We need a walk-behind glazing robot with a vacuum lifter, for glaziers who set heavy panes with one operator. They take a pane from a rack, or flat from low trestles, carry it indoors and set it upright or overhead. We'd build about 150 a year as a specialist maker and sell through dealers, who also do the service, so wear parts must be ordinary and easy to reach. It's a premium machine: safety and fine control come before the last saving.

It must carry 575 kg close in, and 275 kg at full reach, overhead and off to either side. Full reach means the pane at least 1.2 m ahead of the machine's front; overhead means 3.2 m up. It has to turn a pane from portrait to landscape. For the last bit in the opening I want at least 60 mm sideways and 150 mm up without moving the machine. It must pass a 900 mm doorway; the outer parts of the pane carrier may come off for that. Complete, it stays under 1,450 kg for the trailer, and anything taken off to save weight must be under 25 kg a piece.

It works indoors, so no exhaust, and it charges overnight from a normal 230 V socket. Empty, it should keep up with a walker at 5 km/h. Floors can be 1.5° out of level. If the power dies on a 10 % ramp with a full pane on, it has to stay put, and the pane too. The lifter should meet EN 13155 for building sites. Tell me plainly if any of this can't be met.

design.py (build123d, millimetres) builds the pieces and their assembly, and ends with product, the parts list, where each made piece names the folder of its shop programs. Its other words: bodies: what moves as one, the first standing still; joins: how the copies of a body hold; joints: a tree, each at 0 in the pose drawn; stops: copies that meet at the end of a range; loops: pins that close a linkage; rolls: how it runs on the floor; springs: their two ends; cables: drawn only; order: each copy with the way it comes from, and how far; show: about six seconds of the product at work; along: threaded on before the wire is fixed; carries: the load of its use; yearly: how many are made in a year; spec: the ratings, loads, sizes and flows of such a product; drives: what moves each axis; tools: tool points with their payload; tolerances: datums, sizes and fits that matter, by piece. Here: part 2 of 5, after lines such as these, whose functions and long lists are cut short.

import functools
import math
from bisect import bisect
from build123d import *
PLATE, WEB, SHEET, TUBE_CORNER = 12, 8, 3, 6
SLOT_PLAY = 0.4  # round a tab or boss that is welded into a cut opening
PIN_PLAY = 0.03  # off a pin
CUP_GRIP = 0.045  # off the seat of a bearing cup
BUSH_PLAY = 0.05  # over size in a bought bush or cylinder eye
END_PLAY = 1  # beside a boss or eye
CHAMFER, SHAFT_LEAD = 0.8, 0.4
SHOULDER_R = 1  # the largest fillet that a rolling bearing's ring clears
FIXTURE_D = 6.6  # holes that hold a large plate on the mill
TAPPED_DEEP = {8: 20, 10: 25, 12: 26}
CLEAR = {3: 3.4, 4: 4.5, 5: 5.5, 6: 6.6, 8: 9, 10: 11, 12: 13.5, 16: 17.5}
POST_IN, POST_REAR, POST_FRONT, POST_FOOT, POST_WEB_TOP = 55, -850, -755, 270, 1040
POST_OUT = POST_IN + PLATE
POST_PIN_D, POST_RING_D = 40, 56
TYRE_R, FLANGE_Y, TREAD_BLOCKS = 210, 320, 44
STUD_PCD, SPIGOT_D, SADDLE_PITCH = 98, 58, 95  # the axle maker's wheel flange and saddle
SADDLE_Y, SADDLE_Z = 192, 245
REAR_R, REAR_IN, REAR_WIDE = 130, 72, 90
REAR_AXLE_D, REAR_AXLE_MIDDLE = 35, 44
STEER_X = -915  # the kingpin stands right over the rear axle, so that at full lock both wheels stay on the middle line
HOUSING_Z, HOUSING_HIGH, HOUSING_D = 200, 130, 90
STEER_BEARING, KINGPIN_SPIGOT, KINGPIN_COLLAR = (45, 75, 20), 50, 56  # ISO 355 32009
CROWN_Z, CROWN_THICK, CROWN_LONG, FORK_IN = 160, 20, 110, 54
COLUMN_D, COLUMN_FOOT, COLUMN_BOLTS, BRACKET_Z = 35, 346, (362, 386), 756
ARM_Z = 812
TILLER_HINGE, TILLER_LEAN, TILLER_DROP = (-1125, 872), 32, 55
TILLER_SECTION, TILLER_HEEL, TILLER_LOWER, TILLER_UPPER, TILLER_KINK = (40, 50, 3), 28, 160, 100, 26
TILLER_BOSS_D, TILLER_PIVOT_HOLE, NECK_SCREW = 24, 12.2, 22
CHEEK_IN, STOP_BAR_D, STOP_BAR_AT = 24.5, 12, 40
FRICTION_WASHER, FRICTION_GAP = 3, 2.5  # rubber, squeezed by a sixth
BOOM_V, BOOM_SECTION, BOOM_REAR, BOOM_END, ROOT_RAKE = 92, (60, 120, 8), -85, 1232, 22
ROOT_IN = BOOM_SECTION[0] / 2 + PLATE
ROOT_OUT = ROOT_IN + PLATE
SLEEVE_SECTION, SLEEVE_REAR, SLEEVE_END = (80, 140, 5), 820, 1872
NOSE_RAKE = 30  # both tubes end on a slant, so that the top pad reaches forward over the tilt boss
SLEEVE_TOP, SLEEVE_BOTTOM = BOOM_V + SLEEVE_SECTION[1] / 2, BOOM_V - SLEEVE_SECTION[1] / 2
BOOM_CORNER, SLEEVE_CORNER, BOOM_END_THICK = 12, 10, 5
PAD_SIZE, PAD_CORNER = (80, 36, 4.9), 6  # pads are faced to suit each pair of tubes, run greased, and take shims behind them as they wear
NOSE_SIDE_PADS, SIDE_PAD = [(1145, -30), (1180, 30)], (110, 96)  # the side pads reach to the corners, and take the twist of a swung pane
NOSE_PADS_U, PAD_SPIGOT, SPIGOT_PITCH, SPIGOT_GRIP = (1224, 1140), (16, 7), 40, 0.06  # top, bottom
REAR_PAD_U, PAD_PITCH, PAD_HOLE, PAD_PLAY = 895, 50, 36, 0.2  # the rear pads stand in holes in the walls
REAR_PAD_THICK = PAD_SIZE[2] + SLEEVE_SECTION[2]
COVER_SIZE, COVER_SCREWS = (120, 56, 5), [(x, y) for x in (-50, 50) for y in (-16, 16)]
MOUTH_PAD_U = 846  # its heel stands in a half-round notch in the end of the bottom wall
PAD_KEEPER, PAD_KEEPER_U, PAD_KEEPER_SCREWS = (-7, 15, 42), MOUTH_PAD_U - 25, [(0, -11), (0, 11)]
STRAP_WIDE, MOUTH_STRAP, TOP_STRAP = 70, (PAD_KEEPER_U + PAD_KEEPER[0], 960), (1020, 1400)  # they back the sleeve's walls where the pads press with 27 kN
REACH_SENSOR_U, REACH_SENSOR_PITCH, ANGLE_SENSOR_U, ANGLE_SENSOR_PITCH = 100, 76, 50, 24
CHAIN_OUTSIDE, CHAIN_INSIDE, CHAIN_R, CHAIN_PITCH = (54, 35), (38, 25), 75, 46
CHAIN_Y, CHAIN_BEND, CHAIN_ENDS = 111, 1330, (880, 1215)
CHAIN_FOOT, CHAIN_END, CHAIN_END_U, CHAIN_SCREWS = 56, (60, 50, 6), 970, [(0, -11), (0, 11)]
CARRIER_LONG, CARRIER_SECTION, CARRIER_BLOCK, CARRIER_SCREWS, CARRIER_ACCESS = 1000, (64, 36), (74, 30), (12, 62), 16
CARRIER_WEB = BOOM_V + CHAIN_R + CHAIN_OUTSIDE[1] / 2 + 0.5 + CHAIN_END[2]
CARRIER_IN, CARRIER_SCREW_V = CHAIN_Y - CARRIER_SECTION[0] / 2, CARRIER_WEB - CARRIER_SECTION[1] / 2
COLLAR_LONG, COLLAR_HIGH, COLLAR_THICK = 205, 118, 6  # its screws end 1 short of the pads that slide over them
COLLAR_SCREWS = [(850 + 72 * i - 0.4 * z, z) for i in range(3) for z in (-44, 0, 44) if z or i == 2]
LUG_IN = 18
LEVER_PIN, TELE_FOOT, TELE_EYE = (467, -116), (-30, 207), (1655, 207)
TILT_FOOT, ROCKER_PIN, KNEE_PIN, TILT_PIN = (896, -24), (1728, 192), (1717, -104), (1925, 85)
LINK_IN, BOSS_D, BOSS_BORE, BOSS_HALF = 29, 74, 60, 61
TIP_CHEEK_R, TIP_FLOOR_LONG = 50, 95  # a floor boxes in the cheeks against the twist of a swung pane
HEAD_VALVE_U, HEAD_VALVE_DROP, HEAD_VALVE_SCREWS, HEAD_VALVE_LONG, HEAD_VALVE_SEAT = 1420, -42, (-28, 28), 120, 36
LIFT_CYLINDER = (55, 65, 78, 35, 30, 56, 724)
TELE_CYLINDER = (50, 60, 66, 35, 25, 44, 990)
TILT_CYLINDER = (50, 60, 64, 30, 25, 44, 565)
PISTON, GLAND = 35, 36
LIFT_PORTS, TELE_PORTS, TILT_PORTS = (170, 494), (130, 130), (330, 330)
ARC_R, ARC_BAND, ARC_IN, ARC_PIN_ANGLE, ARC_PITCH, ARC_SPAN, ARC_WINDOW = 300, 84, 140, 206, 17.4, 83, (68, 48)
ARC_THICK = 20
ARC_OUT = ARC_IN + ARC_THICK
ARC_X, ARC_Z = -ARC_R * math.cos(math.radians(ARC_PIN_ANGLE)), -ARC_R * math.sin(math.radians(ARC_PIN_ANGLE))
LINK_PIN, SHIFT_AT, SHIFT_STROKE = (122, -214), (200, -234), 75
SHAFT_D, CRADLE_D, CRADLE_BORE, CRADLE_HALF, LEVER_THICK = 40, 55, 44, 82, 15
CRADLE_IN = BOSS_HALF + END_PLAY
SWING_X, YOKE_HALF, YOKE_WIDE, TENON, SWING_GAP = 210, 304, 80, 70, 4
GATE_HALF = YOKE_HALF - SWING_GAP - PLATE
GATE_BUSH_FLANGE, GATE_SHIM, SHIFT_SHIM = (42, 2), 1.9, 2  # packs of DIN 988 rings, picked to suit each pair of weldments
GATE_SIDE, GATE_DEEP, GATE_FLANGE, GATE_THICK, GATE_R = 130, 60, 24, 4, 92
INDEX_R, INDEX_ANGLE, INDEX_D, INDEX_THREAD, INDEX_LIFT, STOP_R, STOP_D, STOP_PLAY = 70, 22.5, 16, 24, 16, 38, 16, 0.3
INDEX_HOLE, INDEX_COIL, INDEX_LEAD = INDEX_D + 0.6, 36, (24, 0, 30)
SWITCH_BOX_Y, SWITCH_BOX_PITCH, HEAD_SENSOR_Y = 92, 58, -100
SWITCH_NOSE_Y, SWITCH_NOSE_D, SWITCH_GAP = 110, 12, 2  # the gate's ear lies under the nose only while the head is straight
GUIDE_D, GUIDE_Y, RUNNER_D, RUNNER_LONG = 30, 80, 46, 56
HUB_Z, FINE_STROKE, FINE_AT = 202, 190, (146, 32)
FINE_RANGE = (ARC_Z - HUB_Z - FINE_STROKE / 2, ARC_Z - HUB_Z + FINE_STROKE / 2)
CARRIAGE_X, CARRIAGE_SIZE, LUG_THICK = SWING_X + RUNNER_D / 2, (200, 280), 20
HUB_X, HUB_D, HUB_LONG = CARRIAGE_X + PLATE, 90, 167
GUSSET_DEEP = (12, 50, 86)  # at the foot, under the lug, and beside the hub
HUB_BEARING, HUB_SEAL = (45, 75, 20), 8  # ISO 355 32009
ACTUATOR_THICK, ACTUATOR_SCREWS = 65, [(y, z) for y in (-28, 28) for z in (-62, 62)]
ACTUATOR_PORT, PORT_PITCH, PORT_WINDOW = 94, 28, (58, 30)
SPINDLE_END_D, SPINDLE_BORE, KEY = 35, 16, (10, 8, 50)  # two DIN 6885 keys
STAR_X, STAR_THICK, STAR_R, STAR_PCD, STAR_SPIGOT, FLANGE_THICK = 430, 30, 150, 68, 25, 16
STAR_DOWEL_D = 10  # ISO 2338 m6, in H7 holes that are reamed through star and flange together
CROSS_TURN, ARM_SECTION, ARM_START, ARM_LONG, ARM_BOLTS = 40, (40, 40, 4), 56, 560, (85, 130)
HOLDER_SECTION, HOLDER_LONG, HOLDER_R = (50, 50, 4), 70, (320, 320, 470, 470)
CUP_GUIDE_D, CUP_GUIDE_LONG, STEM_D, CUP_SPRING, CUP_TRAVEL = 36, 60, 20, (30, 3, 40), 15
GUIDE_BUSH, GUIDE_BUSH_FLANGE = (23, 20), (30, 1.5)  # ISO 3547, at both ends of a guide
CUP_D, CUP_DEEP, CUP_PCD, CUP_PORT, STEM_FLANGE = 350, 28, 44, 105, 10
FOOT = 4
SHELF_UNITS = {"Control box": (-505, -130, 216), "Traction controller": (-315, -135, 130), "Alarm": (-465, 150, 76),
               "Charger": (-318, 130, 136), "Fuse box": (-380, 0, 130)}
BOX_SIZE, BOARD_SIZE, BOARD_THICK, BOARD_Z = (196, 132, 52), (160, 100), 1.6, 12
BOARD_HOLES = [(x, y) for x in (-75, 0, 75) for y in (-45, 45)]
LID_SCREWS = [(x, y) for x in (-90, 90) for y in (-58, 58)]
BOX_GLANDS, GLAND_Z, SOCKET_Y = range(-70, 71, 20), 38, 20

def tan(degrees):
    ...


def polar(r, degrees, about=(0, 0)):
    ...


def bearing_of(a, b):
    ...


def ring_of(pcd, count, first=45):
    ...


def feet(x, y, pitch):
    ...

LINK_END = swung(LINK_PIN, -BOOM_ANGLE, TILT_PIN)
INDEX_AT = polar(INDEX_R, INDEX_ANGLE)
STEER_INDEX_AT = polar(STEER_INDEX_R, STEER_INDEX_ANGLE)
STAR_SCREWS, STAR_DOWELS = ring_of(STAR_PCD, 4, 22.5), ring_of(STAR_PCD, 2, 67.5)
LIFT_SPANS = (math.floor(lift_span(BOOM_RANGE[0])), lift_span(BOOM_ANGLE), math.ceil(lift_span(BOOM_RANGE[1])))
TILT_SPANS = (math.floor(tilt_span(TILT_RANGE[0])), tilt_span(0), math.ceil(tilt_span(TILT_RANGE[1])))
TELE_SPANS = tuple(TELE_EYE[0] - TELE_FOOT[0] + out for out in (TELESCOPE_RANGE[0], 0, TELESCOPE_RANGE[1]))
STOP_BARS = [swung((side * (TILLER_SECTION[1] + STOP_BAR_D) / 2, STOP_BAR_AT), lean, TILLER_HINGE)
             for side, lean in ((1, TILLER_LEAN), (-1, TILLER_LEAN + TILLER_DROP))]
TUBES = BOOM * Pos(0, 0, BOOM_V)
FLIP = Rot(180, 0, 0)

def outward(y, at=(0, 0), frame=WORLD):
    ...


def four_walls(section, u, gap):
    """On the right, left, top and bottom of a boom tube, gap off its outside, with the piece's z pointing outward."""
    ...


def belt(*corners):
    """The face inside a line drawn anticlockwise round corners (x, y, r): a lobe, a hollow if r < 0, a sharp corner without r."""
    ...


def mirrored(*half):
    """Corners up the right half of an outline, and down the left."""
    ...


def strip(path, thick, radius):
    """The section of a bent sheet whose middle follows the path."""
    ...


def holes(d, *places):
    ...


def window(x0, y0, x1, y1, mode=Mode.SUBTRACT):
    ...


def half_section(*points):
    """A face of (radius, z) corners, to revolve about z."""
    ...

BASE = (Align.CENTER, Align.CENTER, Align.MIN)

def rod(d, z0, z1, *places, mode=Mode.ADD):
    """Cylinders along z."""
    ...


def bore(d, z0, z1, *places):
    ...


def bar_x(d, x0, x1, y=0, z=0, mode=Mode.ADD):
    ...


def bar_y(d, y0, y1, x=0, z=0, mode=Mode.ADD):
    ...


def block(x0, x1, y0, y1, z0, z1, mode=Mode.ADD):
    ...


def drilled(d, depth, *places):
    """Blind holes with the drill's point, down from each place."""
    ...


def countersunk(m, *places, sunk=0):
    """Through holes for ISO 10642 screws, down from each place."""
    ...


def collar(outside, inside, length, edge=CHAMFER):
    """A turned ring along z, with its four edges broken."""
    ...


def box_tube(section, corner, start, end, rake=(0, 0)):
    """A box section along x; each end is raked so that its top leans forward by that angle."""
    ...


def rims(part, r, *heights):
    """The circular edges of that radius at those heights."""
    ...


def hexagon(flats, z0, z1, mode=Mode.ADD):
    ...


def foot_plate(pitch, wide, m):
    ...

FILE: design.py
def make_control_box():
    long, wide, high = BOX_SIZE
    with BuildPart() as p:
        Box(long, wide, high, align=BASE)
        fillet(p.edges().filter_by(Axis.Z), 6)
        foot_plate(SHELF_UNITS["Control box"][2], 40, 5)
        block(3 - long / 2, long / 2 - 3, 4 - wide / 2, wide / 2 - 4, FOOT, high, Mode.SUBTRACT)
        rod(12, FOOT, high, *LID_SCREWS)
        bore(4, high - 14, high, *LID_SCREWS)
        rod(7, FOOT, BOARD_Z, *BOARD_HOLES)
        bore(3, FOOT, BOARD_Z, *BOARD_HOLES)
        for x in BOX_GLANDS:
            bar_y(12, wide / 2 - 5, wide / 2, x, GLAND_Z, Mode.SUBTRACT)
    return p.part


def make_control_lid():
    with BuildPart() as p:
        with BuildSketch():
            RectangleRounded(*BOX_SIZE[:2], 6)
            holes(CLEAR[4], *LID_SCREWS)
        extrude(amount=3)
    return p.part


def make_gland():
    with BuildPart() as p:
        rod(12, -8, 0)
        hexagon(15, 0, 3.5)
        rod(12, 3.5, 5.5)
        rod(16.7, 5.5, 22)
        Hole(3.25)
    return p.part


def make_logic_board():
    with BuildPart() as p:
        with BuildSketch():
            Rectangle(*BOARD_SIZE)
            holes(3.2, *BOARD_HOLES)
        extrude(amount=BOARD_THICK)
    return p.part


# Drive axle and wheels

MOTOR_RISE = 124


def make_drive_axle():
    with BuildPart() as p:
        bar_y(60, 14 - FLANGE_Y, FLANGE_Y - 14)
        extrude(Plane.XZ.offset(-70) * belt((0, 0, 77), (0, MOTOR_RISE, 57)), amount=85, dir=(0, 1, 0))
        bar_y(90, 40, 70)
        bar_y(128, -110, 70, 0, MOTOR_RISE)
        bar_y(130, -165, -110, 0, MOTOR_RISE)
        block(-72, -50, -100, -50, MOTOR_RISE - 14, MOTOR_RISE + 14)
        for side in (-1, 1):
            y, top = side * SADDLE_Y, SADDLE_Z - TYRE_R
            block(-62, 62, y - 18, y + 18, top - 8, top)
            block(-26, 26, y - 18, y + 18, 0, top)
            bore(13, top - 8, top, *feet(0, y, SADDLE_PITCH))
            bar_y(35 + BUSH_PLAY, side * (FLANGE_Y - 90), side * FLANGE_Y, mode=Mode.SUBTRACT)
    return p.part


def make_axle_hub():
    with BuildPart() as p:
        rod(35, -89.9, 0)
        rod(128, -13.9, 0)
        rod(SPIGOT_D, 0, 10)
        hexagon(27, 10, 24)
        rod(12, 0, 24, *ring_of(STUD_PCD, 4))
    return p.part


RIM_DISC = 5


def make_front_rim():
    with BuildPart() as p:
        revolve(half_section((SPIGOT_D / 2 + 0.1, 0), (84, 0), (84, -24), (98, -40), (98, -62), (110, -66), (113, -66), (113, -62), (102, -58), (102, -38),
                             (88, -22), (88, 22), (102, 44), (102, 72), (113, 76), (113, 80), (110, 80), (98, 75), (98, 46), (84, 24), (80, RIM_DISC),
                             (SPIGOT_D / 2 + 0.1, RIM_DISC)), Axis.Z)
        bore(13, 0, RIM_DISC, *ring_of(STUD_PCD, 4))
        rod(9, 26, 62, (-88, 0))
    return p.part


def make_front_tyre():
    middle, half, root, rib = 7, 77, TYRE_R - 7, 20
    with BuildPart() as p:
        with BuildSketch(Plane.XZ):
            add(belt((102, -58), (113, -62), (140, middle - half + 30, 30), (TYRE_R - 26, middle - half + 29, 26), (TYRE_R - 26, middle + half - 29, 26),
                     (140, middle + half - 30, 30), (113, 76), (102, 72)))
            for k in range(6):
                window(root, middle + (k - 2.5) * rib - 2.5, TYRE_R + 1, middle + (k - 2.5) * rib + 2.5)
        revolve(axis=Axis.Z)
        for stagger in (0, 1):
            with Locations(*[(0, 0, middle + (k - 3) * rib + (k == 6) * 6 - (k == 0) * 6) for k in range(stagger, 7, 2)]):
                with PolarLocations(TYRE_R, TREAD_BLOCKS, start_angle=(0.25 + stagger / 2) * 360 / TREAD_BLOCKS):
                    Box(2 * (TYRE_R - root) + 1, 7, rib + 3 * (1 - stagger), mode=Mode.SUBTRACT)
    return p.part


def make_rear_rim():
    with BuildPart() as p:
        r = (REAR_AXLE_D + BUSH_PLAY) / 2
        revolve(half_section((r, SHOULDER_R), (r + SHOULDER_R, 0), (36, 0), (36, 36), (66, 36), (70, 8), (82, 4), (82, 8), (74, 12), (74, 78), (82, 82), (82, 86),
                             (70, 82), (66, 54), (36, 54), (36, REAR_WIDE), (r, REAR_WIDE)), Axis.Z)
        rod(13, 54, 60, *ring_of(102, 4))
    return p.part


def make_rear_tyre():
    with BuildPart() as p:
        with BuildSketch(Plane.XZ):
            add(belt((74, 12), (82, 8), (REAR_R - 26, 26, 26), (REAR_R - 26, REAR_WIDE - 26, 26), (82, 82), (74, 78)))
            for z in (31, 54):
                window(REAR_R - 5, z, REAR_R + 1, z + 5)
        revolve(axis=Axis.Z)
        with Locations((0, 0, 8), (0, 0, REAR_WIDE - 8)):
            with PolarLocations(REAR_R, 16, start_angle=11):
                Box(26, 12, 30, mode=Mode.SUBTRACT)
    return p.part


# Steering and tiller

KINGPIN_THREAD = (HOUSING_Z + HOUSING_HIGH - 2, HOUSING_Z + HOUSING_HIGH + 12)
COLUMN_BORE, COLUMN_BOLT_HOLE = 25, 8.2


def make_kingpin():
    r, stub, top = STEER_BEARING[0] / 2, COLUMN_BORE / 2 - 0.15, COLUMN_BOLTS[1] + 16
    spigot, wide, crown = KINGPIN_SPIGOT / 2, KINGPIN_COLLAR / 2, CROWN_Z + CROWN_THICK
    with BuildPart() as p:
        revolve(half_section((0, CROWN_Z), (spigot - 1, CROWN_Z), (spigot, CROWN_Z + 1), (spigot, crown), (wide, crown), (wide, HOUSING_Z), (r, HOUSING_Z),
                             (r, KINGPIN_THREAD[1]), (r - 1.5, KINGPIN_THREAD[1] + 1.5), (r - 1.5, COLUMN_FOOT), (stub, COLUMN_FOOT), (stub, top - 1),
                             (stub - 1, top), (0, top)), Axis.Z)
        fillet(rims(p, r, HOUSING_Z), SHOULDER_R)
        for z in COLUMN_BOLTS:
            bar_y(COLUMN_BOLT_HOLE, -r, r, 0, z, Mode.SUBTRACT)
    return p.part


def make_steering_seal():  # V-ring, stretched 3 % onto the kingpin's collar; its lip presses on the housing's face
    r, lip = KINGPIN_COLLAR / 2 - 0.8, HOUSING_D / 2 - 1
    with BuildPart() as p:
        revolve(half_section((r, 3), (r + 6, 3), (lip - 3, -1.2), (lip, -1.2), (lip, 1), (r + 9, 6), (r + 7, 9), (r, 9)), Axis.Z)
    return p.part


def make_fork_crown():
    with BuildPart() as p:
        with BuildSketch():
            RectangleRounded(CROWN_LONG, 2 * FORK_IN, 3)
            holes(KINGPIN_SPIGOT + 1, (0, 0))
        extrude(amount=CROWN_THICK)
    return p.part


def make_fork_cheek():
    side, top = CROWN_LONG / 2 - 4, CROWN_Z + CROWN_THICK + 4
    with BuildPart() as p:
        with BuildSketch():
            add(belt((0, REAR_R, 36), (side, CROWN_Z, 4), (side, top, 4), (-side, top, 4), (-side, CROWN_Z, 4)))
            holes(REAR_AXLE_MIDDLE + SLOT_PLAY, (0, REAR_R))
        extrude(amount=PLATE)
    return p.part


REAR_AXLE_HALF = REAR_IN + REAR_WIDE + 0.3


def make_rear_axle():
    r, shoulder = (REAR_AXLE_D - PIN_PLAY) / 2, REAR_IN - 0.2
    half = [(r - 1, REAR_AXLE_HALF), (r, REAR_AXLE_HALF - 1), (r, shoulder), (REAR_AXLE_MIDDLE / 2, shoulder)]
    with BuildPart() as p:
        revolve(half_section((0, REAR_AXLE_HALF), *half, *((x, -z) for x, z in reversed(half)), (0, -REAR_AXLE_HALF)), Axis.Z)
        fillet(rims(p, r, -shoulder, shoulder), SHOULDER_R)
        drilled(8, TAPPED_DEEP[8], Pos(0, 0, REAR_AXLE_HALF), Pos(0, 0, -REAR_AXLE_HALF) * FLIP)
    return p.part


COLUMN_TOP, COLUMN_OUTLET = ARM_Z + PLATE + 6, (12, 470)


def make_column():
    with BuildPart() as p:
        rod(COLUMN_D, COLUMN_FOOT, COLUMN_TOP)
        bore(COLUMN_BORE, COLUMN_FOOT, COLUMN_TOP)
        for z in COLUMN_BOLTS:
            bar_y(COLUMN_BOLT_HOLE, -COLUMN_D, COLUMN_D, 0, z, Mode.SUBTRACT)
        bar_x(COLUMN_OUTLET[0], 0, COLUMN_D, 0, COLUMN_OUTLET[1], Mode.SUBTRACT)
    return p.part


def grommet(hole, deep, inside):
    with BuildPart() as p:
        rod(hole + 0.6, -deep, 0)
        rod(hole + 6, 0, 2)
        Hole(inside / 2)
    return p.part


def make_column_bush():
    with BuildPart() as p:
        rod(40.08, -PLATE, 0)
        rod(48, 0, 3)
        Hole(COLUMN_D / 2 + 0.2)
    return p.part


def make_tiller_arm():
    """Its straight edges meet the stop bar on the post at full lock; it is narrow enough to be lowered between the post's plates."""
    half, tail = POST_REAR - STOP_BAR_D - STEER_X, TILLER_HINGE[0] - STEER_X - 48
    with BuildPart() as p:
        with BuildSketch():
            add(belt((0, 0, 40), (-15, half), (-POST_OUT, half), (tail, 30, 8), (tail, -30, 8), (-POST_OUT, -half), (-15, -half)))
            holes(COLUMN_D + SLOT_PLAY, (0, 0))
            holes(INDEX_THREAD, STEER_INDEX_AT)
        extrude(amount=PLATE)
    return p.part


def make_tiller_cheek():
    x, z = TILLER_HINGE[0], ARM_Z + PLATE
    with BuildPart() as p:
        with BuildSketch():
            add(belt((x - 52, z), (x + 125, z), (x + 125, z + 10), (x + 75, z + 62, -36), (*STOP_BARS[0], 16), (x - 32, z + 52, 24), (*STOP_BARS[1], 16)))
            holes(TILLER_PIVOT_HOLE, TILLER_HINGE)
            holes(STOP_BAR_D + 0.2, *STOP_BARS)
        extrude(amount=WEB)
    return p.part


def make_stop_bar():
    with BuildPart() as p:
        rod(STOP_BAR_D, -CHEEK_IN - WEB, CHEEK_IN + WEB)
    return p.part


def make_tiller_foot():
    with BuildPart() as p:
        add(box_tube(TILLER_SECTION, TUBE_CORNER, -TILLER_HEEL, TILLER_LOWER, (0, TILLER_KINK / 2)))
        bar_y(TILLER_BOSS_D, -30, 30, mode=Mode.SUBTRACT)
    return p.part


def make_tiller_neck():
    with BuildPart() as p:
        add(box_tube(TILLER_SECTION, TUBE_CORNER, 0, TILLER_UPPER, (-TILLER_KINK / 2, 0)))
        bar_y(CLEAR[8], 0, 30, TILLER_UPPER - NECK_SCREW, mode=Mode.SUBTRACT)
    return p.part


def make_tiller_boss():
    return collar(TILLER_BOSS_D, TILLER_PIVOT_HOLE, 2 * (CHEEK_IN - FRICTION_GAP), 0.5)


def make_tiller_head():
    with BuildPart() as p:
        for z, x, deep, wide in ((0, 0, 66, 58), (50, 2, 78, 84), (120, -2, 96, 128), (185, -8, 88, 126), (218, -14, 64, 100)):
            with BuildSketch(Plane.XY.offset(z)):
                with Locations((x, 0)):
                    RectangleRounded(deep, wide, 20)
        loft()
        with BuildSketch():
            RectangleRounded(TILLER_SECTION[1] - 2 * TILLER_SECTION[2] - 0.6, TILLER_SECTION[0] - 2 * TILLER_SECTION[2], 4)
        extrude(amount=-40)
        bar_y(8, -3, 20, 0, -NECK_SCREW, Mode.SUBTRACT)
        add(make_tiller_grips(), mode=Mode.SUBTRACT)
        add(make_throttle(), mode=Mode.SUBTRACT)
    return p.part


def make_tiller_grips():
    with BuildPart() as p:
        with BuildLine(Plane.YZ.offset(-8)) as loop:
            FilletPolyline(*mirrored((50, 26), (180, 50), (180, 140), (50, 165)), radius=42, close=True)
        with BuildSketch(Plane(loop.line @ 0, z_dir=loop.line % 0)):
            Circle(14)
        sweep(path=loop.line)
    return p.part


def make_throttle():
    with BuildPart() as p:
        with BuildSketch(Plane.XZ.offset(66), Plane.XZ.offset(-104)):
            add(belt((-6, 198, 17), (-40, 194, 11)))
        extrude(amount=38)
        fillet([e for f in p.faces().filter_by(Plane.XZ) for e in f.edges()], 5)
        bar_y(12, -70, 70, -6, 198)
    return p.part


def make_belly_button():
    with BuildPart() as p:
        with BuildSketch():
            RectangleRounded(56, 92, 18)
        extrude(amount=16)
        fillet(p.edges().group_by(Axis.Z)[-1], 9)
    return p.part


# Boom

def raked(u, v):
    """The point at height v on a line through (u, BOOM_V) that leans back like the tubes' ends."""
    return (u - (v - BOOM_V) * tan(ROOT_RAKE), v)


NOSE_PADS = [*(wall for at in NOSE_SIDE_PADS for wall in outward(BOOM_SECTION[0] / 2, at, TUBES)), *(four_walls(BOOM_SECTION, u, 0)[k] for k, u in enumerate(NOSE_PADS_U, 2))]
ANGLE_SENSOR, REACH_SENSOR = four_walls(BOOM_SECTION, ANGLE_SENSOR_U, 0)[2], four_walls(BOOM_SECTION, REACH_SENSOR_U, 0)[3]
SPIGOT_HOLES = [TUBES.inverse() * pad * Pos(*at) for pad in NOSE_PADS for at in feet(0, 0, SPIGOT_PITCH)]
SENSOR_HOLES = [TUBES.inverse() * sensor * Pos(*at) for sensor, pitch in ((ANGLE_SENSOR, ANGLE_SENSOR_PITCH), (REACH_SENSOR, REACH_SENSOR_PITCH))
                for at in feet(0, 0, pitch)]


def make_boom_tube():
    with BuildPart() as p:
        add(box_tube(BOOM_SECTION, BOOM_CORNER, BOOM_REAR, BOOM_END, (-ROOT_RAKE, NOSE_RAKE)))
        for d, places in ((PAD_SPIGOT[0], SPIGOT_HOLES), (5, SENSOR_HOLES)):
            with Locations(*places):
                Hole(d / 2, BOOM_SECTION[2] + 1)
    return p.part


def make_reach_sensor():
    with BuildPart() as p:
        Box(REACH_SENSOR_PITCH - 20, 50, 44, align=BASE)
        fillet(p.edges().filter_by(Axis.Y).group_by(Axis.Z)[-1], 12)
        foot_plate(REACH_SENSOR_PITCH, 30, 5)
        bar_x(8, 0, REACH_SENSOR_PITCH / 2 - 6, 18, 26)
    return p.part


ANGLE_SENSOR_SIZE = (40, 26, 12)


def make_angle_sensor():
    with BuildPart() as p:
        Box(*ANGLE_SENSOR_SIZE, align=BASE)
        fillet(p.edges().filter_by(Axis.Z), 3)
        bore(CLEAR[5], 0, ANGLE_SENSOR_SIZE[2], *feet(0, 0, ANGLE_SENSOR_PITCH))
    return p.part


def make_boom_end():
    with BuildPart() as p:
        with BuildSketch():
            RectangleRounded(BOOM_SECTION[0] - 4, BOOM_SECTION[1] + 4, 10)
        extrude(amount=BOOM_END_THICK)
    return p.part


def make_root_packer():
    low, high = BOOM_V - 48, BOOM_V + 48
    with BuildPart() as p:
        extrude(belt(raked(BOOM_REAR + 8, low), raked(125, low), raked(125, high), raked(BOOM_REAR + 8, high)), amount=PLATE, dir=(0, 0, 1))
    return p.part


ROOT_FIXTURE = [(-30, BOOM_V), (90, BOOM_V)]


def make_root_plate():
    with BuildPart() as p:
        with BuildSketch():
            add(belt((0, 0, 56), (240, -20, 130), (*LEVER_PIN, 42), (172, 28, -20), (*raked(88, 208), 24), (*raked(BOOM_REAR + 46, 182), 50)))
            holes(60 + SLOT_PLAY, (0, 0))
            holes(30, LEVER_PIN)
            holes(25, TELE_FOOT)
            holes(FIXTURE_D, *ROOT_FIXTURE)
        extrude(amount=PLATE)
    return p.part


def make_boom_boss():
    return collar(60, 46, 2 * ROOT_OUT)


def make_nose_pad():
    """Its two spigots stand in the boom's wall and take the drag, so no screw lies under the sliding face."""
    with BuildPart() as p:
        with BuildSketch():
            RectangleRounded(*PAD_SIZE[:2], PAD_CORNER)
        extrude(amount=PAD_SIZE[2])
        rod(PAD_SPIGOT[0] + SPIGOT_GRIP, PAD_SIZE[2], PAD_SIZE[2] + PAD_SPIGOT[1], *feet(0, 0, SPIGOT_PITCH))
    return p.part


def make_rear_pad():
    """The hole in the wall takes the drag; a short screw only keeps it on its cover."""
    with BuildPart() as p:
        rod(PAD_HOLE - PAD_PLAY, 0, REAR_PAD_THICK)
        chamfer(p.edges().filter_by(GeomType.CIRCLE), CHAMFER)
        Hole(2.5)
    return p.part


def make_side_pad():
    """It slides in at the mouth and lies on the sleeve's wall; two rear pads are pressed through it and take its drag."""
    with BuildPart() as p:
        with BuildSketch():
            RectangleRounded(*SIDE_PAD, PAD_CORNER)
            holes(PAD_HOLE - PAD_PLAY - SPIGOT_GRIP, *feet(0, 0, PAD_PITCH))
        extrude(amount=PAD_SIZE[2])
    return p.part


def make_mouth_pad():
    """It slides in at the mouth; the notch takes the drag on its heel one way, and the keeper the other."""
    r, corner = (PAD_HOLE - PAD_PLAY) / 2, PAD_SIZE[0] - PAD_CORNER
    with BuildPart() as p:
        with BuildSketch():
            add(belt((0, 0, r), (corner, PAD_CORNER - r, PAD_CORNER), (corner, r - PAD_CORNER, PAD_CORNER)))
        extrude(amount=PAD_SIZE[2])
        rod(2 * r, PAD_SIZE[2], REAR_PAD_THICK)
    return p.part


def make_pad_cover():
    with BuildPart() as p:
        with BuildSketch():
            RectangleRounded(*COVER_SIZE[:2], 5)
            holes(CLEAR[5], *COVER_SCREWS, *feet(0, 0, PAD_PITCH))
        extrude(amount=COVER_SIZE[2])
    return p.part


def make_pad_keeper():
    with BuildPart() as p:
        with BuildSketch():
            window(PAD_KEEPER[0], -PAD_KEEPER[2] / 2, PAD_KEEPER[1], PAD_KEEPER[2] / 2, Mode.ADD)
            holes(PAD_HOLE, (MOUTH_PAD_U - PAD_KEEPER_U, 0))
            holes(6, *PAD_KEEPER_SCREWS)
        extrude(amount=WEB)
    return p.part


REAR_PADS = [wall * Pos(*at) for wall in four_walls(SLEEVE_SECTION, REAR_PAD_U, 0)[:3] for at in feet(0, 0, PAD_PITCH)]
MOUTH_PAD = four_walls(SLEEVE_SECTION, MOUTH_PAD_U, 0)[3]
PAD_SEATS = [TUBES.inverse() * at for at in (*REAR_PADS, MOUTH_PAD)]


def make_sleeve():
    with BuildPart() as p:
        add(box_tube(SLEEVE_SECTION, SLEEVE_CORNER, SLEEVE_REAR, SLEEVE_END, (-ROOT_RAKE, NOSE_RAKE)))
        with Locations(*PAD_SEATS):
            Hole(PAD_HOLE / 2, SLEEVE_SECTION[2] + 1)
        bore(5, 0, 100, *((REAR_PAD_U + x, y) for x, y in COVER_SCREWS))
        for x, z in COLLAR_SCREWS:
            bar_y(5, -100, 100, x, z, Mode.SUBTRACT)
        for x in HEAD_VALVE_SCREWS:
            bar_y(5, 0, 100, HEAD_VALVE_U + x, HEAD_VALVE_DROP, Mode.SUBTRACT)
    return p.part


def make_collar_plate():
    low, high, rear = BOOM_V - COLLAR_HIGH / 2 + 4, BOOM_V + COLLAR_HIGH / 2 - 4, SLEEVE_REAR + 8
    with BuildPart() as p:
        with BuildSketch():
            add(belt(*((*raked(u, v), 4) for u, v in ((rear, low), (rear + COLLAR_LONG, low), (rear + COLLAR_LONG, high), (rear, high)))))
            holes(CLEAR[5], *((x, BOOM_V + z) for x, z in COLLAR_SCREWS + feet(REAR_PAD_U, 0, PAD_PITCH)))
        extrude(amount=COLLAR_THICK)
    return p.part


def strap(ends):
    with Locations((sum(ends) / 2, 0)):
        RectangleRounded(ends[1] - ends[0], STRAP_WIDE, 5)


def make_mouth_strap():
    with BuildPart() as p:
        with BuildSketch():
            strap(MOUTH_STRAP)
            holes(CLEAR[6], *((PAD_KEEPER_U, y) for _, y in PAD_KEEPER_SCREWS))
        extrude(amount=PLATE)
    return p.part

def make_top_strap():
    with BuildPart() as p:
        with BuildSketch():
            strap(TOP_STRAP)
        extrude(amount=WEB)
    return p.part


def make_tilt_lug():
    with BuildPart() as p:
        with BuildSketch():
            add(belt((TILT_FOOT[0] - 40, SLEEVE_BOTTOM - PLATE), (*TILT_FOOT, 26), (TILT_FOOT[0] + 28, SLEEVE_BOTTOM - PLATE)))
            holes(25, TILT_FOOT)
        extrude(amount=PLATE)
    return p.part


def make_tip_lug():
    with BuildPart() as p:
        with BuildSketch():
            add(belt((TELE_EYE[0] - 28, SLEEVE_TOP), (SLEEVE_END - 7, SLEEVE_TOP), (SLEEVE_END - 7, SLEEVE_TOP + 4), (*ROCKER_PIN, 33), (*TELE_EYE, 26)))
            holes(25, TELE_EYE)
            holes(42 + SLOT_PLAY, ROCKER_PIN)
        extrude(amount=PLATE)
    return p.part


def make_rocker_boss():
    return collar(42, 28, 2 * (ROOT_IN - END_PLAY))


NOSE_LOW, NOSE_HIGH = ((SLEEVE_END + (v - BOOM_V) * tan(NOSE_RAKE), v) for v in (SLEEVE_BOTTOM, SLEEVE_TOP))
TIP_SLOPE = bearing_of(NOSE_LOW, TILT_PIN) - math.degrees(math.asin(TIP_CHEEK_R / math.dist(NOSE_LOW, TILT_PIN)))
TIP_FLOOR_BEVEL = NOSE_RAKE + TIP_SLOPE


def make_tip_cheek():
    """Butt-welded to the sleeve's wall, flush outside; the boom's nose passes between the two."""
    with BuildPart() as p:
        with BuildSketch():
            add(belt(NOSE_LOW, (*TILT_PIN, TIP_CHEEK_R), NOSE_HIGH))
            holes(BOSS_D + SLOT_PLAY, TILT_PIN)
        extrude(amount=WEB)
    return p.part


def make_tip_floor():
    """Butt-welded from below to the sleeve's bottom wall and both cheeks, flush with their edges; the sleeve drains between it and the boss."""
    with BuildPart() as p:
        with BuildSketch():
            Rectangle(TIP_FLOOR_LONG, SLEEVE_SECTION[0] - 2 * WEB, align=(Align.MIN, Align.CENTER))
        extrude(amount=SLEEVE_SECTION[2])
        split(bisect_by=Plane((0, 0, 0), z_dir=(1, 0, -tan(TIP_FLOOR_BEVEL))))
    return p.part


def make_tilt_boss():
    return collar(BOSS_D, BOSS_BORE, 2 * BOSS_HALF)


def make_head_valve():
    with BuildPart() as p:
        Box(HEAD_VALVE_LONG, 68, 40, align=BASE)
        fillet(p.edges().filter_by(Axis.Z), 4)
        for x in (-42, -14, 14, 42):  # the coils hang down, clear of the energy chain
            bar_y(26, 0, 70, x, 20)
        bore(CLEAR[5], 0, 40, *((x, 0) for x in HEAD_VALVE_SCREWS))
        bore(10, HEAD_VALVE_SEAT, 40, *((x, 0) for x in HEAD_VALVE_SCREWS))
    return p.part


# Energy chain

def chain_band(section):
    """Both runs and the bend, about the bend's centre, with the chain's width along z."""
    wide, high = section
    upper, lower = (end - CHAIN_BEND for end in CHAIN_ENDS)
    outer, inner = CHAIN_R + high / 2, CHAIN_R - high / 2
    return extrude(Pos(0, 0, -wide / 2) * belt((upper, outer), (upper, inner), (0, 0, -inner), (lower, -inner), (lower, -outer), (0, 0, outer)),
                   amount=wide, dir=(0, 0, 1), mode=Mode.PRIVATE)


def make_energy_chain():
    upper, lower = (end - CHAIN_BEND for end in CHAIN_ENDS)
    screw_x = lower + CHAIN_FOOT / 2
    with BuildPart() as p:
        add(chain_band(CHAIN_OUTSIDE))
        add(chain_band(CHAIN_INSIDE), mode=Mode.SUBTRACT)
        with Locations(*((x, CHAIN_R) for x in range(-CHAIN_PITCH // 2, upper + CHAIN_PITCH // 2, -CHAIN_PITCH)), (-CHAIN_PITCH / 2, -CHAIN_R),
                       *(Rot(0, 0, -angle) * Pos(0, CHAIN_R) for angle in range(18, 180, 36))):
            Box(CHAIN_PITCH / 2, CHAIN_OUTSIDE[1] + 4, CHAIN_INSIDE[0], mode=Mode.SUBTRACT)
        with Locations((screw_x, -CHAIN_R - CHAIN_INSIDE[1] / 2)):
            Box(CHAIN_PITCH / 2, CHAIN_INSIDE[1], CHAIN_INSIDE[0], mode=Mode.SUBTRACT)
        for _, z in CHAIN_SCREWS:
            bar_y(CLEAR[5], -CHAIN_R, 0, screw_x, z, Mode.SUBTRACT)
    return p.part


def make_chain_end():
    with BuildPart() as p:
        Box(*CHAIN_END, align=BASE)
        bore(5, 0, CHAIN_END[2], *CHAIN_SCREWS)
    return p.part


def make_chain_foot():
    """About the middle of the chain's end link."""
    with BuildPart() as p:
        with BuildSketch():
            window(-CHAIN_FOOT / 2, SLEEVE_SECTION[0] / 2 - CHAIN_Y, CHAIN_FOOT / 2, CHAIN_OUTSIDE[0] / 2, Mode.ADD)
            fillet(vertices().group_by(Axis.Y)[-1], 5)
            holes(5, *CHAIN_SCREWS)
        extrude(amount=WEB)
    return p.part


CARRIER_PATH = [(side * (CARRIER_SECTION[0] - SHEET) / 2, y) for side, y in ((1, SHEET - CARRIER_SECTION[1]), (1, SHEET / 2), (-1, SHEET / 2), (-1, SHEET - CARRIER_SECTION[1]))]


def make_chain_carrier():
    """A channel that is open downward, from the middle of its web's underside; the hoses lie in it, and the chain's bend rolls out under it."""
    screw_y = CARRIER_SCREW_V - CARRIER_WEB
    with BuildPart() as p:
        extrude(strip(CARRIER_PATH, SHEET, SHEET), amount=CARRIER_LONG, dir=(0, 0, 1))
        for z in CARRIER_SCREWS:
            bar_x(CLEAR[8], -CARRIER_SECTION[0], 0, screw_y, z, Mode.SUBTRACT)
            bar_x(CARRIER_ACCESS, 0, CARRIER_SECTION[0], screw_y, z, Mode.SUBTRACT)
        for _, x in CHAIN_SCREWS:
            bar_y(CLEAR[5], 0, SHEET, x, CHAIN_END_U, Mode.SUBTRACT)
    return p.part


def make_carrier_block():
    with BuildPart() as p:
        Box(*CARRIER_BLOCK, CARRIER_IN - ROOT_OUT, align=(Align.MIN, Align.CENTER, Align.CENTER))
        with Locations(*((u, 0) for u in CARRIER_SCREWS)):
            Hole(4)
    return p.part


# Cylinders

def barrel(size, spans, eye_wide, valve_at, pipe_from, pipe_side):
    """Along x from its pin, with its load-holding valve, and a rigid pipe to the gland on the upper (1) or lower (-1) side."""
    inside, outside, gland, rod_d, pin_d, eye, length = size
    start, pipe = eye / 2 + 10, pipe_side * (outside / 2 + 14)
    with BuildPart() as p:
        bar_y(eye, -eye_wide / 2, eye_wide / 2)
        block(0, start, -14, 14, -0.35 * eye, 0.35 * eye)
        bar_x(outside, start, length - 1)
        bar_x(gland, length - 70, length)
        chamfer([e for e in p.edges().filter_by(GeomType.CIRCLE) if abs(e.radius - gland / 2) < 0.01], 1.5)
        block(valve_at - 28, valve_at + 28, -20, 20, 0, pipe_side * (outside / 2 + 22))
        block(length - 48, length - 26, -11, 11, 0, pipe_side * (gland / 2 + 20))
        bar_x(10, pipe_from, length - 40, 0, pipe)
        bar_x(inside, length - GLAND - PISTON - spans[2] + spans[0], length - GLAND, mode=Mode.SUBTRACT)
        bar_x(rod_d + BUSH_PLAY, length - GLAND, length, mode=Mode.SUBTRACT)
        bar_y(pin_d + BUSH_PLAY, -eye_wide, eye_wide, mode=Mode.SUBTRACT)
    return p.part


def piston_rod(size, spans, eye_wide):
    """Along x from its pin toward the barrel."""
    inside, _, _, rod_d, pin_d, eye, length = size
    piston = spans[2] - length + GLAND
    with BuildPart() as p:
        bar_y(eye, -eye_wide / 2, eye_wide / 2)
        bar_x(rod_d, 0, piston)
        bar_x(inside - 0.1, piston, piston + PISTON)
        bar_y(pin_d + BUSH_PLAY, -eye_wide, eye_wide, mode=Mode.SUBTRACT)
    return p.part


def make_lift_barrel():
    return barrel((*LIFT_CYLINDER[:4], POST_PIN_D, 64, LIFT_CYLINDER[6]), LIFT_SPANS, 2 * (POST_IN - END_PLAY), *LIFT_PORTS, -1)


def make_lift_rod():
    return piston_rod(LIFT_CYLINDER, LIFT_SPANS, 2 * (ROOT_IN - END_PLAY))


def make_telescope_barrel():
    return barrel(TELE_CYLINDER, TELE_SPANS, 2 * (ROOT_IN - END_PLAY), *TELE_PORTS, 1)


def make_telescope_rod():
    return piston_rod(TELE_CYLINDER, TELE_SPANS, 2 * LUG_IN - END_PLAY)


def make_tilt_barrel():
    return barrel(TILT_CYLINDER, TILT_SPANS, 2 * (LUG_IN - END_PLAY), *TILT_PORTS, -1)


def make_tilt_rod():
    return piston_rod(TILT_CYLINDER, TILT_SPANS, 2 * (LINK_IN - END_PLAY))


SHIFT_BARREL, SHIFT_BORE, SHIFT_ROD, SHIFT_NOSE, SHIFT_HALF = 130, 32, 20, 30, ARC_IN - PLATE - SHIFT_SHIM
SHIFT_FLOAT = 0.5  # the give of the rod's and piston's guide rings, drawn as play: the two shafts carry the head


def make_shift_barrel():
    with BuildPart() as p:
        rod(SHIFT_BORE + 8, -SHIFT_BARREL, 0)
        rod(SHIFT_NOSE, 0, LEVER_THICK)
        bore(SHIFT_BORE, -(SHIFT_BARREL + SHIFT_STROKE + 20) / 2, -(SHIFT_BARREL - SHIFT_STROKE - 20) / 2)
        Hole((SHIFT_ROD + SHIFT_FLOAT) / 2)
    return p.part


def make_shift_rod():
    half, piston = SHIFT_HALF, CRADLE_IN - SHIFT_BARREL / 2
    with BuildPart() as p:
        rod(SHIFT_ROD, -half, half)
        rod(SHIFT_BORE - SHIFT_FLOAT, piston - 10, piston + 10)
        drilled(8, 20, Pos(0, 0, half), Pos(0, 0, -half) * FLIP)
    return p.part


FINE_BARREL = 286


def make_fine_barrel():
    with BuildPart() as p:
        rod(40, 0, FINE_BARREL)
        block(-14, 14, 0, 42, 8, 60)
        bore(32, FINE_BARREL - GLAND - PISTON - FINE_STROKE, FINE_BARREL - GLAND)
        bore(20 + BUSH_PLAY, FINE_BARREL - GLAND, FINE_BARREL)
        drilled(10, 18, FLIP)
    return p.part


def make_fine_rod():
    piston = ARC_Z - GATE_HALF + FINE_BARREL - GLAND - (HUB_Z + FINE_RANGE[1] + CARRIAGE_SIZE[1] / 2)
    with BuildPart() as p:
        rod(20, piston, 0)
        rod(31.9, piston - PISTON, piston)
        drilled(10, 20, Pos())
    return p.part


# Tilt linkage

def banana(a, b, bow, wide):
    """A curved bar from a to b that bows to its right."""
    middle = polar(bow, bearing_of(a, b) - 90, ((a[0] + b[0]) / 2, (a[1] + b[1]) / 2))
    SlotArc(Edge.make_three_point_arc(a, middle, b), wide)


def make_rocker_plate():
    with BuildPart() as p:
        with BuildSketch():
            banana(ROCKER_PIN, KNEE_PIN, 48, 52)
            holes(20, ROCKER_PIN, KNEE_PIN)
        extrude(amount=PLATE)
    return p.part


def make_rocker_pin():
    r, seat, end = (25 - PIN_PLAY) / 2, (20 - PIN_PLAY) / 2, ROOT_OUT - 0.3
    half = [(seat - CHAMFER, end), (seat, end - CHAMFER), (seat, ROOT_IN), (r - 0.5, ROOT_IN), (r, ROOT_IN - 0.5)]
    with BuildPart() as p:
        revolve(half_section((0, end), *half, *((x, -z) for x, z in reversed(half)), (0, -end)), Axis.Z)
        drilled(8, TAPPED_DEEP[8], Pos(0, 0, end), Pos(0, 0, -end) * FLIP)
    return p.part


def make_link_plate():
    with BuildPart() as p:
        with BuildSketch():
            banana(KNEE_PIN, LINK_END, 52, 60)
            with Locations(LINK_END):
                Circle(BOSS_D / 2 + 6)
            holes(28, KNEE_PIN)
            holes(BOSS_D + SLOT_PLAY, LINK_END)
        extrude(amount=PLATE)
    return p.part


LEVER_ELBOW, LEVER_THROAT = (58, -182, 30), (88, -158, -18)  # the gate's corner swings through the throat at any side shift


def make_cradle_lever():
    with BuildPart() as p:
        with BuildSketch():
            add(belt((0, 0, 50), LEVER_ELBOW, (*LINK_PIN, 42), (*SHIFT_AT, 28), (*LINK_PIN, 42), LEVER_THROAT))
            holes(CRADLE_D + PIN_PLAY, (0, 0), LINK_PIN)
            holes(SHIFT_NOSE, SHIFT_AT)
        extrude(amount=LEVER_THICK)
    return p.part


CRADLE_THREAD = (2 * CRADLE_HALF, CRADLE_HALF + CRADLE_IN - 2)


def make_cradle_tube():
    """Welded into the lever at z = 0; its chromed middle runs in the tilt bushes, and a nut on its far end sets the end play."""
    return collar(CRADLE_D - PIN_PLAY, CRADLE_BORE, 2 * CRADLE_HALF)


# Yoke

ARC_FIXTURE = [(SWING_X + 24, ARC_Z + side * (YOKE_HALF - 24)) for side in (-1, 1)]
ARC_SLOTS = [(SWING_X, ARC_Z + side * (YOKE_HALF + PLATE / 2)) for side in (-1, 1)]
ARC_SLOT = (TENON + PLATE + SLOT_PLAY, PLATE + SLOT_PLAY)  # the weld round the tenon fills its round ends


def make_arc():
    centre = (ARC_X, ARC_Z)
    with BuildPart() as p:
        with BuildSketch():
            SlotArc(Edge.make_three_point_arc(*(polar(ARC_R, 180 + a, centre) for a in (-ARC_SPAN, 0, ARC_SPAN))), ARC_BAND)
            with Locations(polar(12, ARC_PIN_ANGLE - 180)):
                Circle(50)
            for k in (-5, -4, -3, -2, -1, 1, 2):
                angle = ARC_PIN_ANGLE + k * ARC_PITCH
                with Locations(polar(ARC_R, angle, centre)):
                    RectangleRounded(*ARC_WINDOW, 20, rotation=angle + 90, mode=Mode.SUBTRACT)
            with Locations(*ARC_SLOTS):
                SlotOverall(*ARC_SLOT, mode=Mode.SUBTRACT)
            holes(SHAFT_D + PIN_PLAY, (0, 0))
            holes(FIXTURE_D, *ARC_FIXTURE)
        extrude(amount=ARC_THICK)
    return p.part


def yoke_bar():
    Rectangle(YOKE_WIDE, 2 * ARC_IN)
    Rectangle(TENON, 2 * ARC_OUT + 6)


def make_yoke_top():
    with BuildPart() as p:
        with BuildSketch():
            yoke_bar()
            add(belt((0, 0, 76), (*INDEX_AT, INDEX_THREAD)))
            holes(16, (0, 0))
            holes(INDEX_THREAD, INDEX_AT)
            holes(STOP_D, (-STOP_R, 0))
            holes(SWITCH_NOSE_D + 6, (0, SWITCH_NOSE_Y))
            holes(5, *feet(0, SWITCH_BOX_Y, SWITCH_BOX_PITCH), *feet(0, HEAD_SENSOR_Y, ANGLE_SENSOR_PITCH))
        extrude(amount=PLATE)
    return p.part


def make_yoke_bottom():
    with BuildPart() as p:
        with BuildSketch():
            yoke_bar()
            with Locations((20, 0)):
                Circle(70)
            holes(16, (0, 0))
        extrude(amount=PLATE)
    return p.part


def make_shaft_lug():
    under = ARC_Z - YOKE_HALF - PLATE
    with BuildPart() as p:
        with BuildSketch():
            add(belt((*LINK_PIN, 34), (*SHIFT_AT, 20), (SWING_X + 30, under), (SWING_X - YOKE_WIDE / 2, under), (SWING_X - YOKE_WIDE / 2, under + PLATE), (130, under + PLATE)))
            holes(SHAFT_D + PIN_PLAY, LINK_PIN)
            holes(CLEAR[8], SHIFT_AT)
        extrude(amount=PLATE)
    return p.part


STUD_JOURNAL, STUD_SHANK = SWING_GAP + PLATE, 38
STUD_SOCKET, STUD_SOCKET_DEEP, STUD_PILOT_DEEP = 8, 8, 11  # a key holds the stud while its nut is run down


def make_swing_stud():
    r = (GUIDE_D - PIN_PLAY) / 2
    with BuildPart() as p:
        revolve(half_section((0, -STUD_JOURNAL), (r - 1, -STUD_JOURNAL), (r, 1 - STUD_JOURNAL), (r, 0), (8, 0), (8, STUD_SHANK - 1.5), (6.5, STUD_SHANK), (0, STUD_SHANK)), Axis.Z)
        drilled(STUD_SOCKET - 0.1, STUD_PILOT_DEEP, (0, 0, STUD_SHANK))
        hexagon(STUD_SOCKET, STUD_SHANK - STUD_SOCKET_DEEP, STUD_SHANK, Mode.SUBTRACT)
    return p.part


def make_index_body():
    """Its solenoid bars the pin until it is fed, and its contact closes with the pin home."""
    with BuildPart() as p:
        rod(INDEX_THREAD, -PLATE, 0)
        hexagon(27, 0, 10)
        rod(INDEX_COIL, 10, 44)
        bar_x(10, 0, *INDEX_LEAD)
        Hole((INDEX_D + BUSH_PLAY) / 2)
        bore(19, 8, 36)
    return p.part


def make_index_pin():
    with BuildPart() as p:
        rod(INDEX_D, 1 - 2 * PLATE - SWING_GAP, 44)
        chamfer(p.edges().sort_by(Axis.Z)[0], 2)
        rod(18.8, 32 - INDEX_LIFT, 36 - INDEX_LIFT)
        rod(20, 44, 52)
        rod(40, 52, 64)
        fillet(p.edges().sort_by(Axis.Z)[-1], 4)
    return p.part


def make_swing_switch():
    with BuildPart() as p:
        Box(46, 50, 26, align=BASE)
        fillet(p.edges().filter_by(Axis.Z), 4)
        foot_plate(SWITCH_BOX_PITCH, 20, 5)
        rod(SWITCH_NOSE_D, SWITCH_GAP - SWING_GAP - PLATE, 0, (0, SWITCH_NOSE_Y - SWITCH_BOX_Y))
    return p.part


# Gate and carriage

def gate_plate():
    x, y = GATE_DEEP / 2 - 4, GATE_SIDE - 4
    add(belt((0, 0, GATE_R), (x, y, 4), (-x, y, 4), (0, 0, GATE_R), (-x, -y, 4), (x, -y, 4)))
    holes(34, (0, 0))


def make_gate_top():
    short = math.degrees(STOP_PLAY / STOP_R)  # the slot ends where the index pin stands over its last hole
    with BuildPart() as p:
        with BuildSketch():
            gate_plate()
            holes(GUIDE_D + BUSH_PLAY, (0, -GUIDE_Y), (0, GUIDE_Y))
            holes(20, GATE_SCREWS[2])  # a driver reaches the screw of the fine lift's rod through it
            holes(INDEX_HOLE, *(polar(INDEX_R, INDEX_ANGLE + a) for a in range(-90, 91, 45)))
            SlotArc(Edge.make_three_point_arc(*(polar(STOP_R, a) for a in (90 + short, 180, 270 - short))), STOP_D + 2 * STOP_PLAY, mode=Mode.SUBTRACT)
        extrude(amount=PLATE)
    return p.part


GATE_SCREWS = [(0, -GUIDE_Y), (0, GUIDE_Y), (FINE_AT[0] - SWING_X, FINE_AT[1])]


def make_gate_bottom():
    with BuildPart() as p:
        with BuildSketch():
            gate_plate()
        extrude(amount=PLATE)
        countersunk(10, *(Pos(x, y, 0) * FLIP for x, y in GATE_SCREWS))
    return p.part


CHANNEL_PATH = [(side * (GATE_DEEP - GATE_THICK) / 2, GATE_SIDE - back) for side, back in ((1, GATE_FLANGE), (1, GATE_THICK / 2), (-1, GATE_THICK / 2), (-1, GATE_FLANGE))]


def make_gate_channel():
    with BuildPart() as p:
        extrude(strip(CHANNEL_PATH, GATE_THICK, GATE_THICK), amount=2 * GATE_HALF, dir=(0, 0, 1))
    return p.part


def make_carriage_plate():
    with BuildPart() as p:
        with BuildSketch():
            RectangleRounded(*CARRIAGE_SIZE, 8)
            holes(HUB_BEARING[1] + 2, (0, 0))
            holes(CLEAR[10], *ACTUATOR_SCREWS)
            with Locations((0, ACTUATOR_PORT)):
                SlotOverall(*PORT_WINDOW, mode=Mode.SUBTRACT)
        extrude(amount=PLATE)
    return p.part


def make_runner():
    return collar(RUNNER_D, 34, RUNNER_LONG)


def make_carriage_lug():
    """It lies on the plate's edge and on both gussets, which take the moment of the fine lift's rod."""
    front, side = HUB_X + GUSSET_DEEP[1] + 6, HUB_D / 2 + WEB + 6
    with BuildPart() as p:
        with BuildSketch():
            add(belt((front - 6, 6 - side, 6), (front - 6, side - 6, 6), (CARRIAGE_X, side), (*FINE_AT, 20), (CARRIAGE_X - 20, -side)))
            holes(CLEAR[10], FINE_AT)
        extrude(amount=LUG_THICK)
    return p.part


def make_hub_gusset():
    half, (foot, top, middle) = CARRIAGE_SIZE[1] / 2, GUSSET_DEEP
    with BuildPart() as p:
        extrude(belt((0, 6 - half), (foot, 6 - half), (middle - 12, -22, 12), (middle - 12, 22, 12), (top, half), (0, half)), amount=WEB, dir=(0, 0, 1))
    return p.part


def make_hub():
    seat, deep = HUB_BEARING[1] - CUP_GRIP, HUB_BEARING[2]
    with BuildPart() as p:
        add(collar(HUB_D, HUB_BEARING[1] - 10, HUB_LONG))
        bore(seat, 0, deep)
        bore(seat, HUB_LONG - deep - HUB_SEAL, HUB_LONG)
        chamfer([e for e in p.edges().filter_by(GeomType.CIRCLE) if abs(e.radius - seat / 2) < 0.01 and abs(e.arc_center.Z - HUB_LONG / 2) > HUB_LONG / 2 - 1], CHAMFER)
    return p.part


SPINDLE_REAR, SEAL_X = CARRIAGE_X - ACTUATOR_THICK, HUB_X + HUB_LONG - HUB_SEAL
SPINDLE_THREAD = (CARRIAGE_X, HUB_X + 2)
KEY_X, KEYWAY = CARRIAGE_X - ACTUATOR_THICK / 2, 5


def make_spindle():
    end, r, flange, spigot = (SPINDLE_END_D - PIN_PLAY) / 2, HUB_BEARING[0] / 2, STAR_X - FLANGE_THICK, (STAR_SPIGOT - 0.05) / 2
    with BuildPart() as p:
        revolve(half_section((SPINDLE_BORE / 2, SPINDLE_REAR), (end - 1, SPINDLE_REAR), (end, SPINDLE_REAR + 1), (end, CARRIAGE_X), (r - 1.2, CARRIAGE_X),
                             (r, CARRIAGE_X + 1.2), (r, SEAL_X), (26.5, SEAL_X), (27.5, SEAL_X + 1), (27.5, flange), (HUB_D / 2, flange), (HUB_D / 2, STAR_X), (spigot, STAR_X),
                             (spigot, STAR_X + 5), (spigot - 1, STAR_X + 6), (SPINDLE_BORE / 2, STAR_X + 6)), Axis.Z)
        bore(12, flange, STAR_X, *STAR_SCREWS)
        bore(STAR_DOWEL_D, flange, STAR_X, *STAR_DOWELS)
        with BuildSketch(*(Plane.YZ.rotated((0, 0, turn)).offset(SPINDLE_END_D / 2 - KEYWAY) for turn in (0, 180))):
            with Locations((0, KEY_X)):
                SlotOverall(KEY[2], KEY[0], rotation=90)
        extrude(amount=KEY[1], mode=Mode.SUBTRACT)
    return p.part


def make_key():
    with BuildPart() as p:
        with BuildSketch(Plane.YZ):
            SlotOverall(KEY[2], KEY[0], rotation=90)
        extrude(amount=KEY[1])
    return p.part


def make_rotary_case():
    with BuildPart() as p:
        block(-54, 54, -75, 75, 0, ACTUATOR_THICK)
        chamfer(p.edges().filter_by(Axis.Z), 8)
        bar_y(50, -135, 135, -28, ACTUATOR_THICK / 2)
        block(-26, 26, 75, ACTUATOR_PORT + 14, ACTUATOR_THICK - 36, ACTUATOR_THICK)
        rod(14, ACTUATOR_THICK, ACTUATOR_THICK + PLATE + 14, *feet(0, ACTUATOR_PORT, PORT_PITCH))  # two G1/8 nipples stand out through the carriage plate
        bore(52 + BUSH_PLAY, 0, ACTUATOR_THICK)
        bore(60, 15, ACTUATOR_THICK - 15)
        bore(10, ACTUATOR_THICK - 18, ACTUATOR_THICK, *ACTUATOR_SCREWS)
    return p.part


def make_rotary_pinion():
    with BuildPart() as p:
        rod(52, 0, ACTUATOR_THICK - 1)
        rod(58, 15.1, ACTUATOR_THICK - 15.1)
        bore(SPINDLE_END_D, 0, ACTUATOR_THICK)
        block(-SPINDLE_END_D / 2 - 3.3, SPINDLE_END_D / 2 + 3.3, -KEY[0] / 2, KEY[0] / 2, 0, ACTUATOR_THICK, Mode.SUBTRACT)
    return p.part


# Cup cross

def make_cross_star():
    """Four stubs carry the arms; the other four take them for long, narrow panes."""
    with BuildPart() as p:
        with BuildSketch():
            Circle(ARM_START - 4)
            with PolarLocations(STAR_R / 2, 8):
                RectangleRounded(STAR_R, 28, 4)
            holes(STAR_SPIGOT, (0, 0))
            holes(CLEAR[12], *STAR_SCREWS)
            holes(STAR_DOWEL_D, *STAR_DOWELS)
            holes(10, *(at for r in ARM_BOLTS for at in ring_of(2 * r, 8)))
        extrude(amount=STAR_THICK)
    return p.part


def make_distributor():
    with BuildPart() as p:
        rod(STAR_SPIGOT + 0.04, -18, 0)
        rod(44, 0, 34)
        chamfer(p.edges().sort_by(Axis.Z)[-1], 2)
        bar_x(12, -34, 34, 0, 24)
        bar_y(12, -34, 34, 0, 24)
        bore(SPINDLE_BORE, -18, 10)
    return p.part


ARM_STOPS, ARM_STOP_D = range(220, 521, 50), 7  # holes for the knob's dog point
ARM_END_STOP = ARM_START + ARM_LONG - 22  # a screw's head at the back keeps a loosened holder on its arm


def make_cross_arm():
    with BuildPart() as p:
        add(box_tube(ARM_SECTION, TUBE_CORNER, ARM_START, ARM_START + ARM_LONG))
        bore(CLEAR[10], 0, ARM_SECTION[1], *((r, 0) for r in ARM_BOLTS))
        bore(ARM_STOP_D, 0, ARM_SECTION[1], *((r, 0) for r in ARM_STOPS))
        bore(5, -ARM_SECTION[1], 0, (ARM_END_STOP, 0))
    return p.part


PLUG_GRIP = 0.08  # the plug's ribs


def make_arm_plug():
    w, h, wall = ARM_SECTION
    with BuildPart() as p:
        with BuildSketch(Plane.YZ):
            RectangleRounded(w, h, TUBE_CORNER)
        extrude(amount=6)
        with BuildSketch(Plane.YZ):
            RectangleRounded(w - 2 * wall + PLUG_GRIP, h - 2 * wall + PLUG_GRIP, TUBE_CORNER - wall + PLUG_GRIP / 2)
        extrude(amount=-14)
    return p.part


def make_cup_sleeve():
    with BuildPart() as p:
        add(box_tube(HOLDER_SECTION, TUBE_CORNER, -HOLDER_LONG / 2, HOLDER_LONG / 2))
        bore(CLEAR[10], 0, HOLDER_SECTION[1])
    return p.part


def make_cup_guide():
    return collar(CUP_GUIDE_D, GUIDE_BUSH[0], CUP_GUIDE_LONG - 2 * GUIDE_BUSH_FLANGE[1], 0.5)


KNOB_STUD, KNOB_NECK = 18, 6  # low enough to clear the flange of a cup that is pressed in


def make_knob():
    with BuildPart() as p:
        with BuildSketch(Plane.XY.offset(KNOB_STUD + KNOB_NECK)):
            Circle(22)
            holes(14, *ring_of(52, 6))
        extrude(amount=14)
        rod(20, KNOB_STUD, KNOB_STUD + KNOB_NECK)
        rod(10, 0, KNOB_STUD)
        rod(ARM_STOP_D - 0.2, -ARM_SECTION[2] - 1, 0)
    return p.part


STEM_M = 12


def make_cup_stem():
    """From its tail at z = 0, where a washer and a screw keep it in; with the cup pressed in, they still clear the yoke of a swung head."""
    r, stop, flange = STEM_D / 2 - 0.05, CUP_GUIDE_LONG + CUP_TRAVEL, CUP_GUIDE_LONG + CUP_SPRING[2]
    with BuildPart() as p:
        revolve(half_section((0, 0), (r - 0.5, 0), (r, 0.5), (r, stop), (11, stop), (11, flange),
                             (30, flange), (31, flange + 1), (31, flange + STEM_FLANGE), (0, flange + STEM_FLANGE)), Axis.Z)
        drilled(STEM_M, TAPPED_DEEP[STEM_M], FLIP)
        bore(8, flange, flange + STEM_FLANGE, *ring_of(CUP_PCD, 4))
    return p.part


def make_cup_spring():
    outside, wire, fitted = CUP_SPRING
    return collar(outside, outside - 2 * wire, fitted, 0)


CUP_DISC, CUP_SEAL = 10, 1  # a bonded seal under each screw head keeps the vacuum in


def make_cup_disc():
    with BuildPart() as p:
        rod(CUP_D - 56, 0, CUP_DISC)
        rod(20, -34, 0, (CUP_PORT, 0))
        bore(CLEAR[8], 0, CUP_DISC, *ring_of(CUP_PCD, 4))
        bore(8, -34, CUP_DISC, (CUP_PORT, 0))
    return p.part
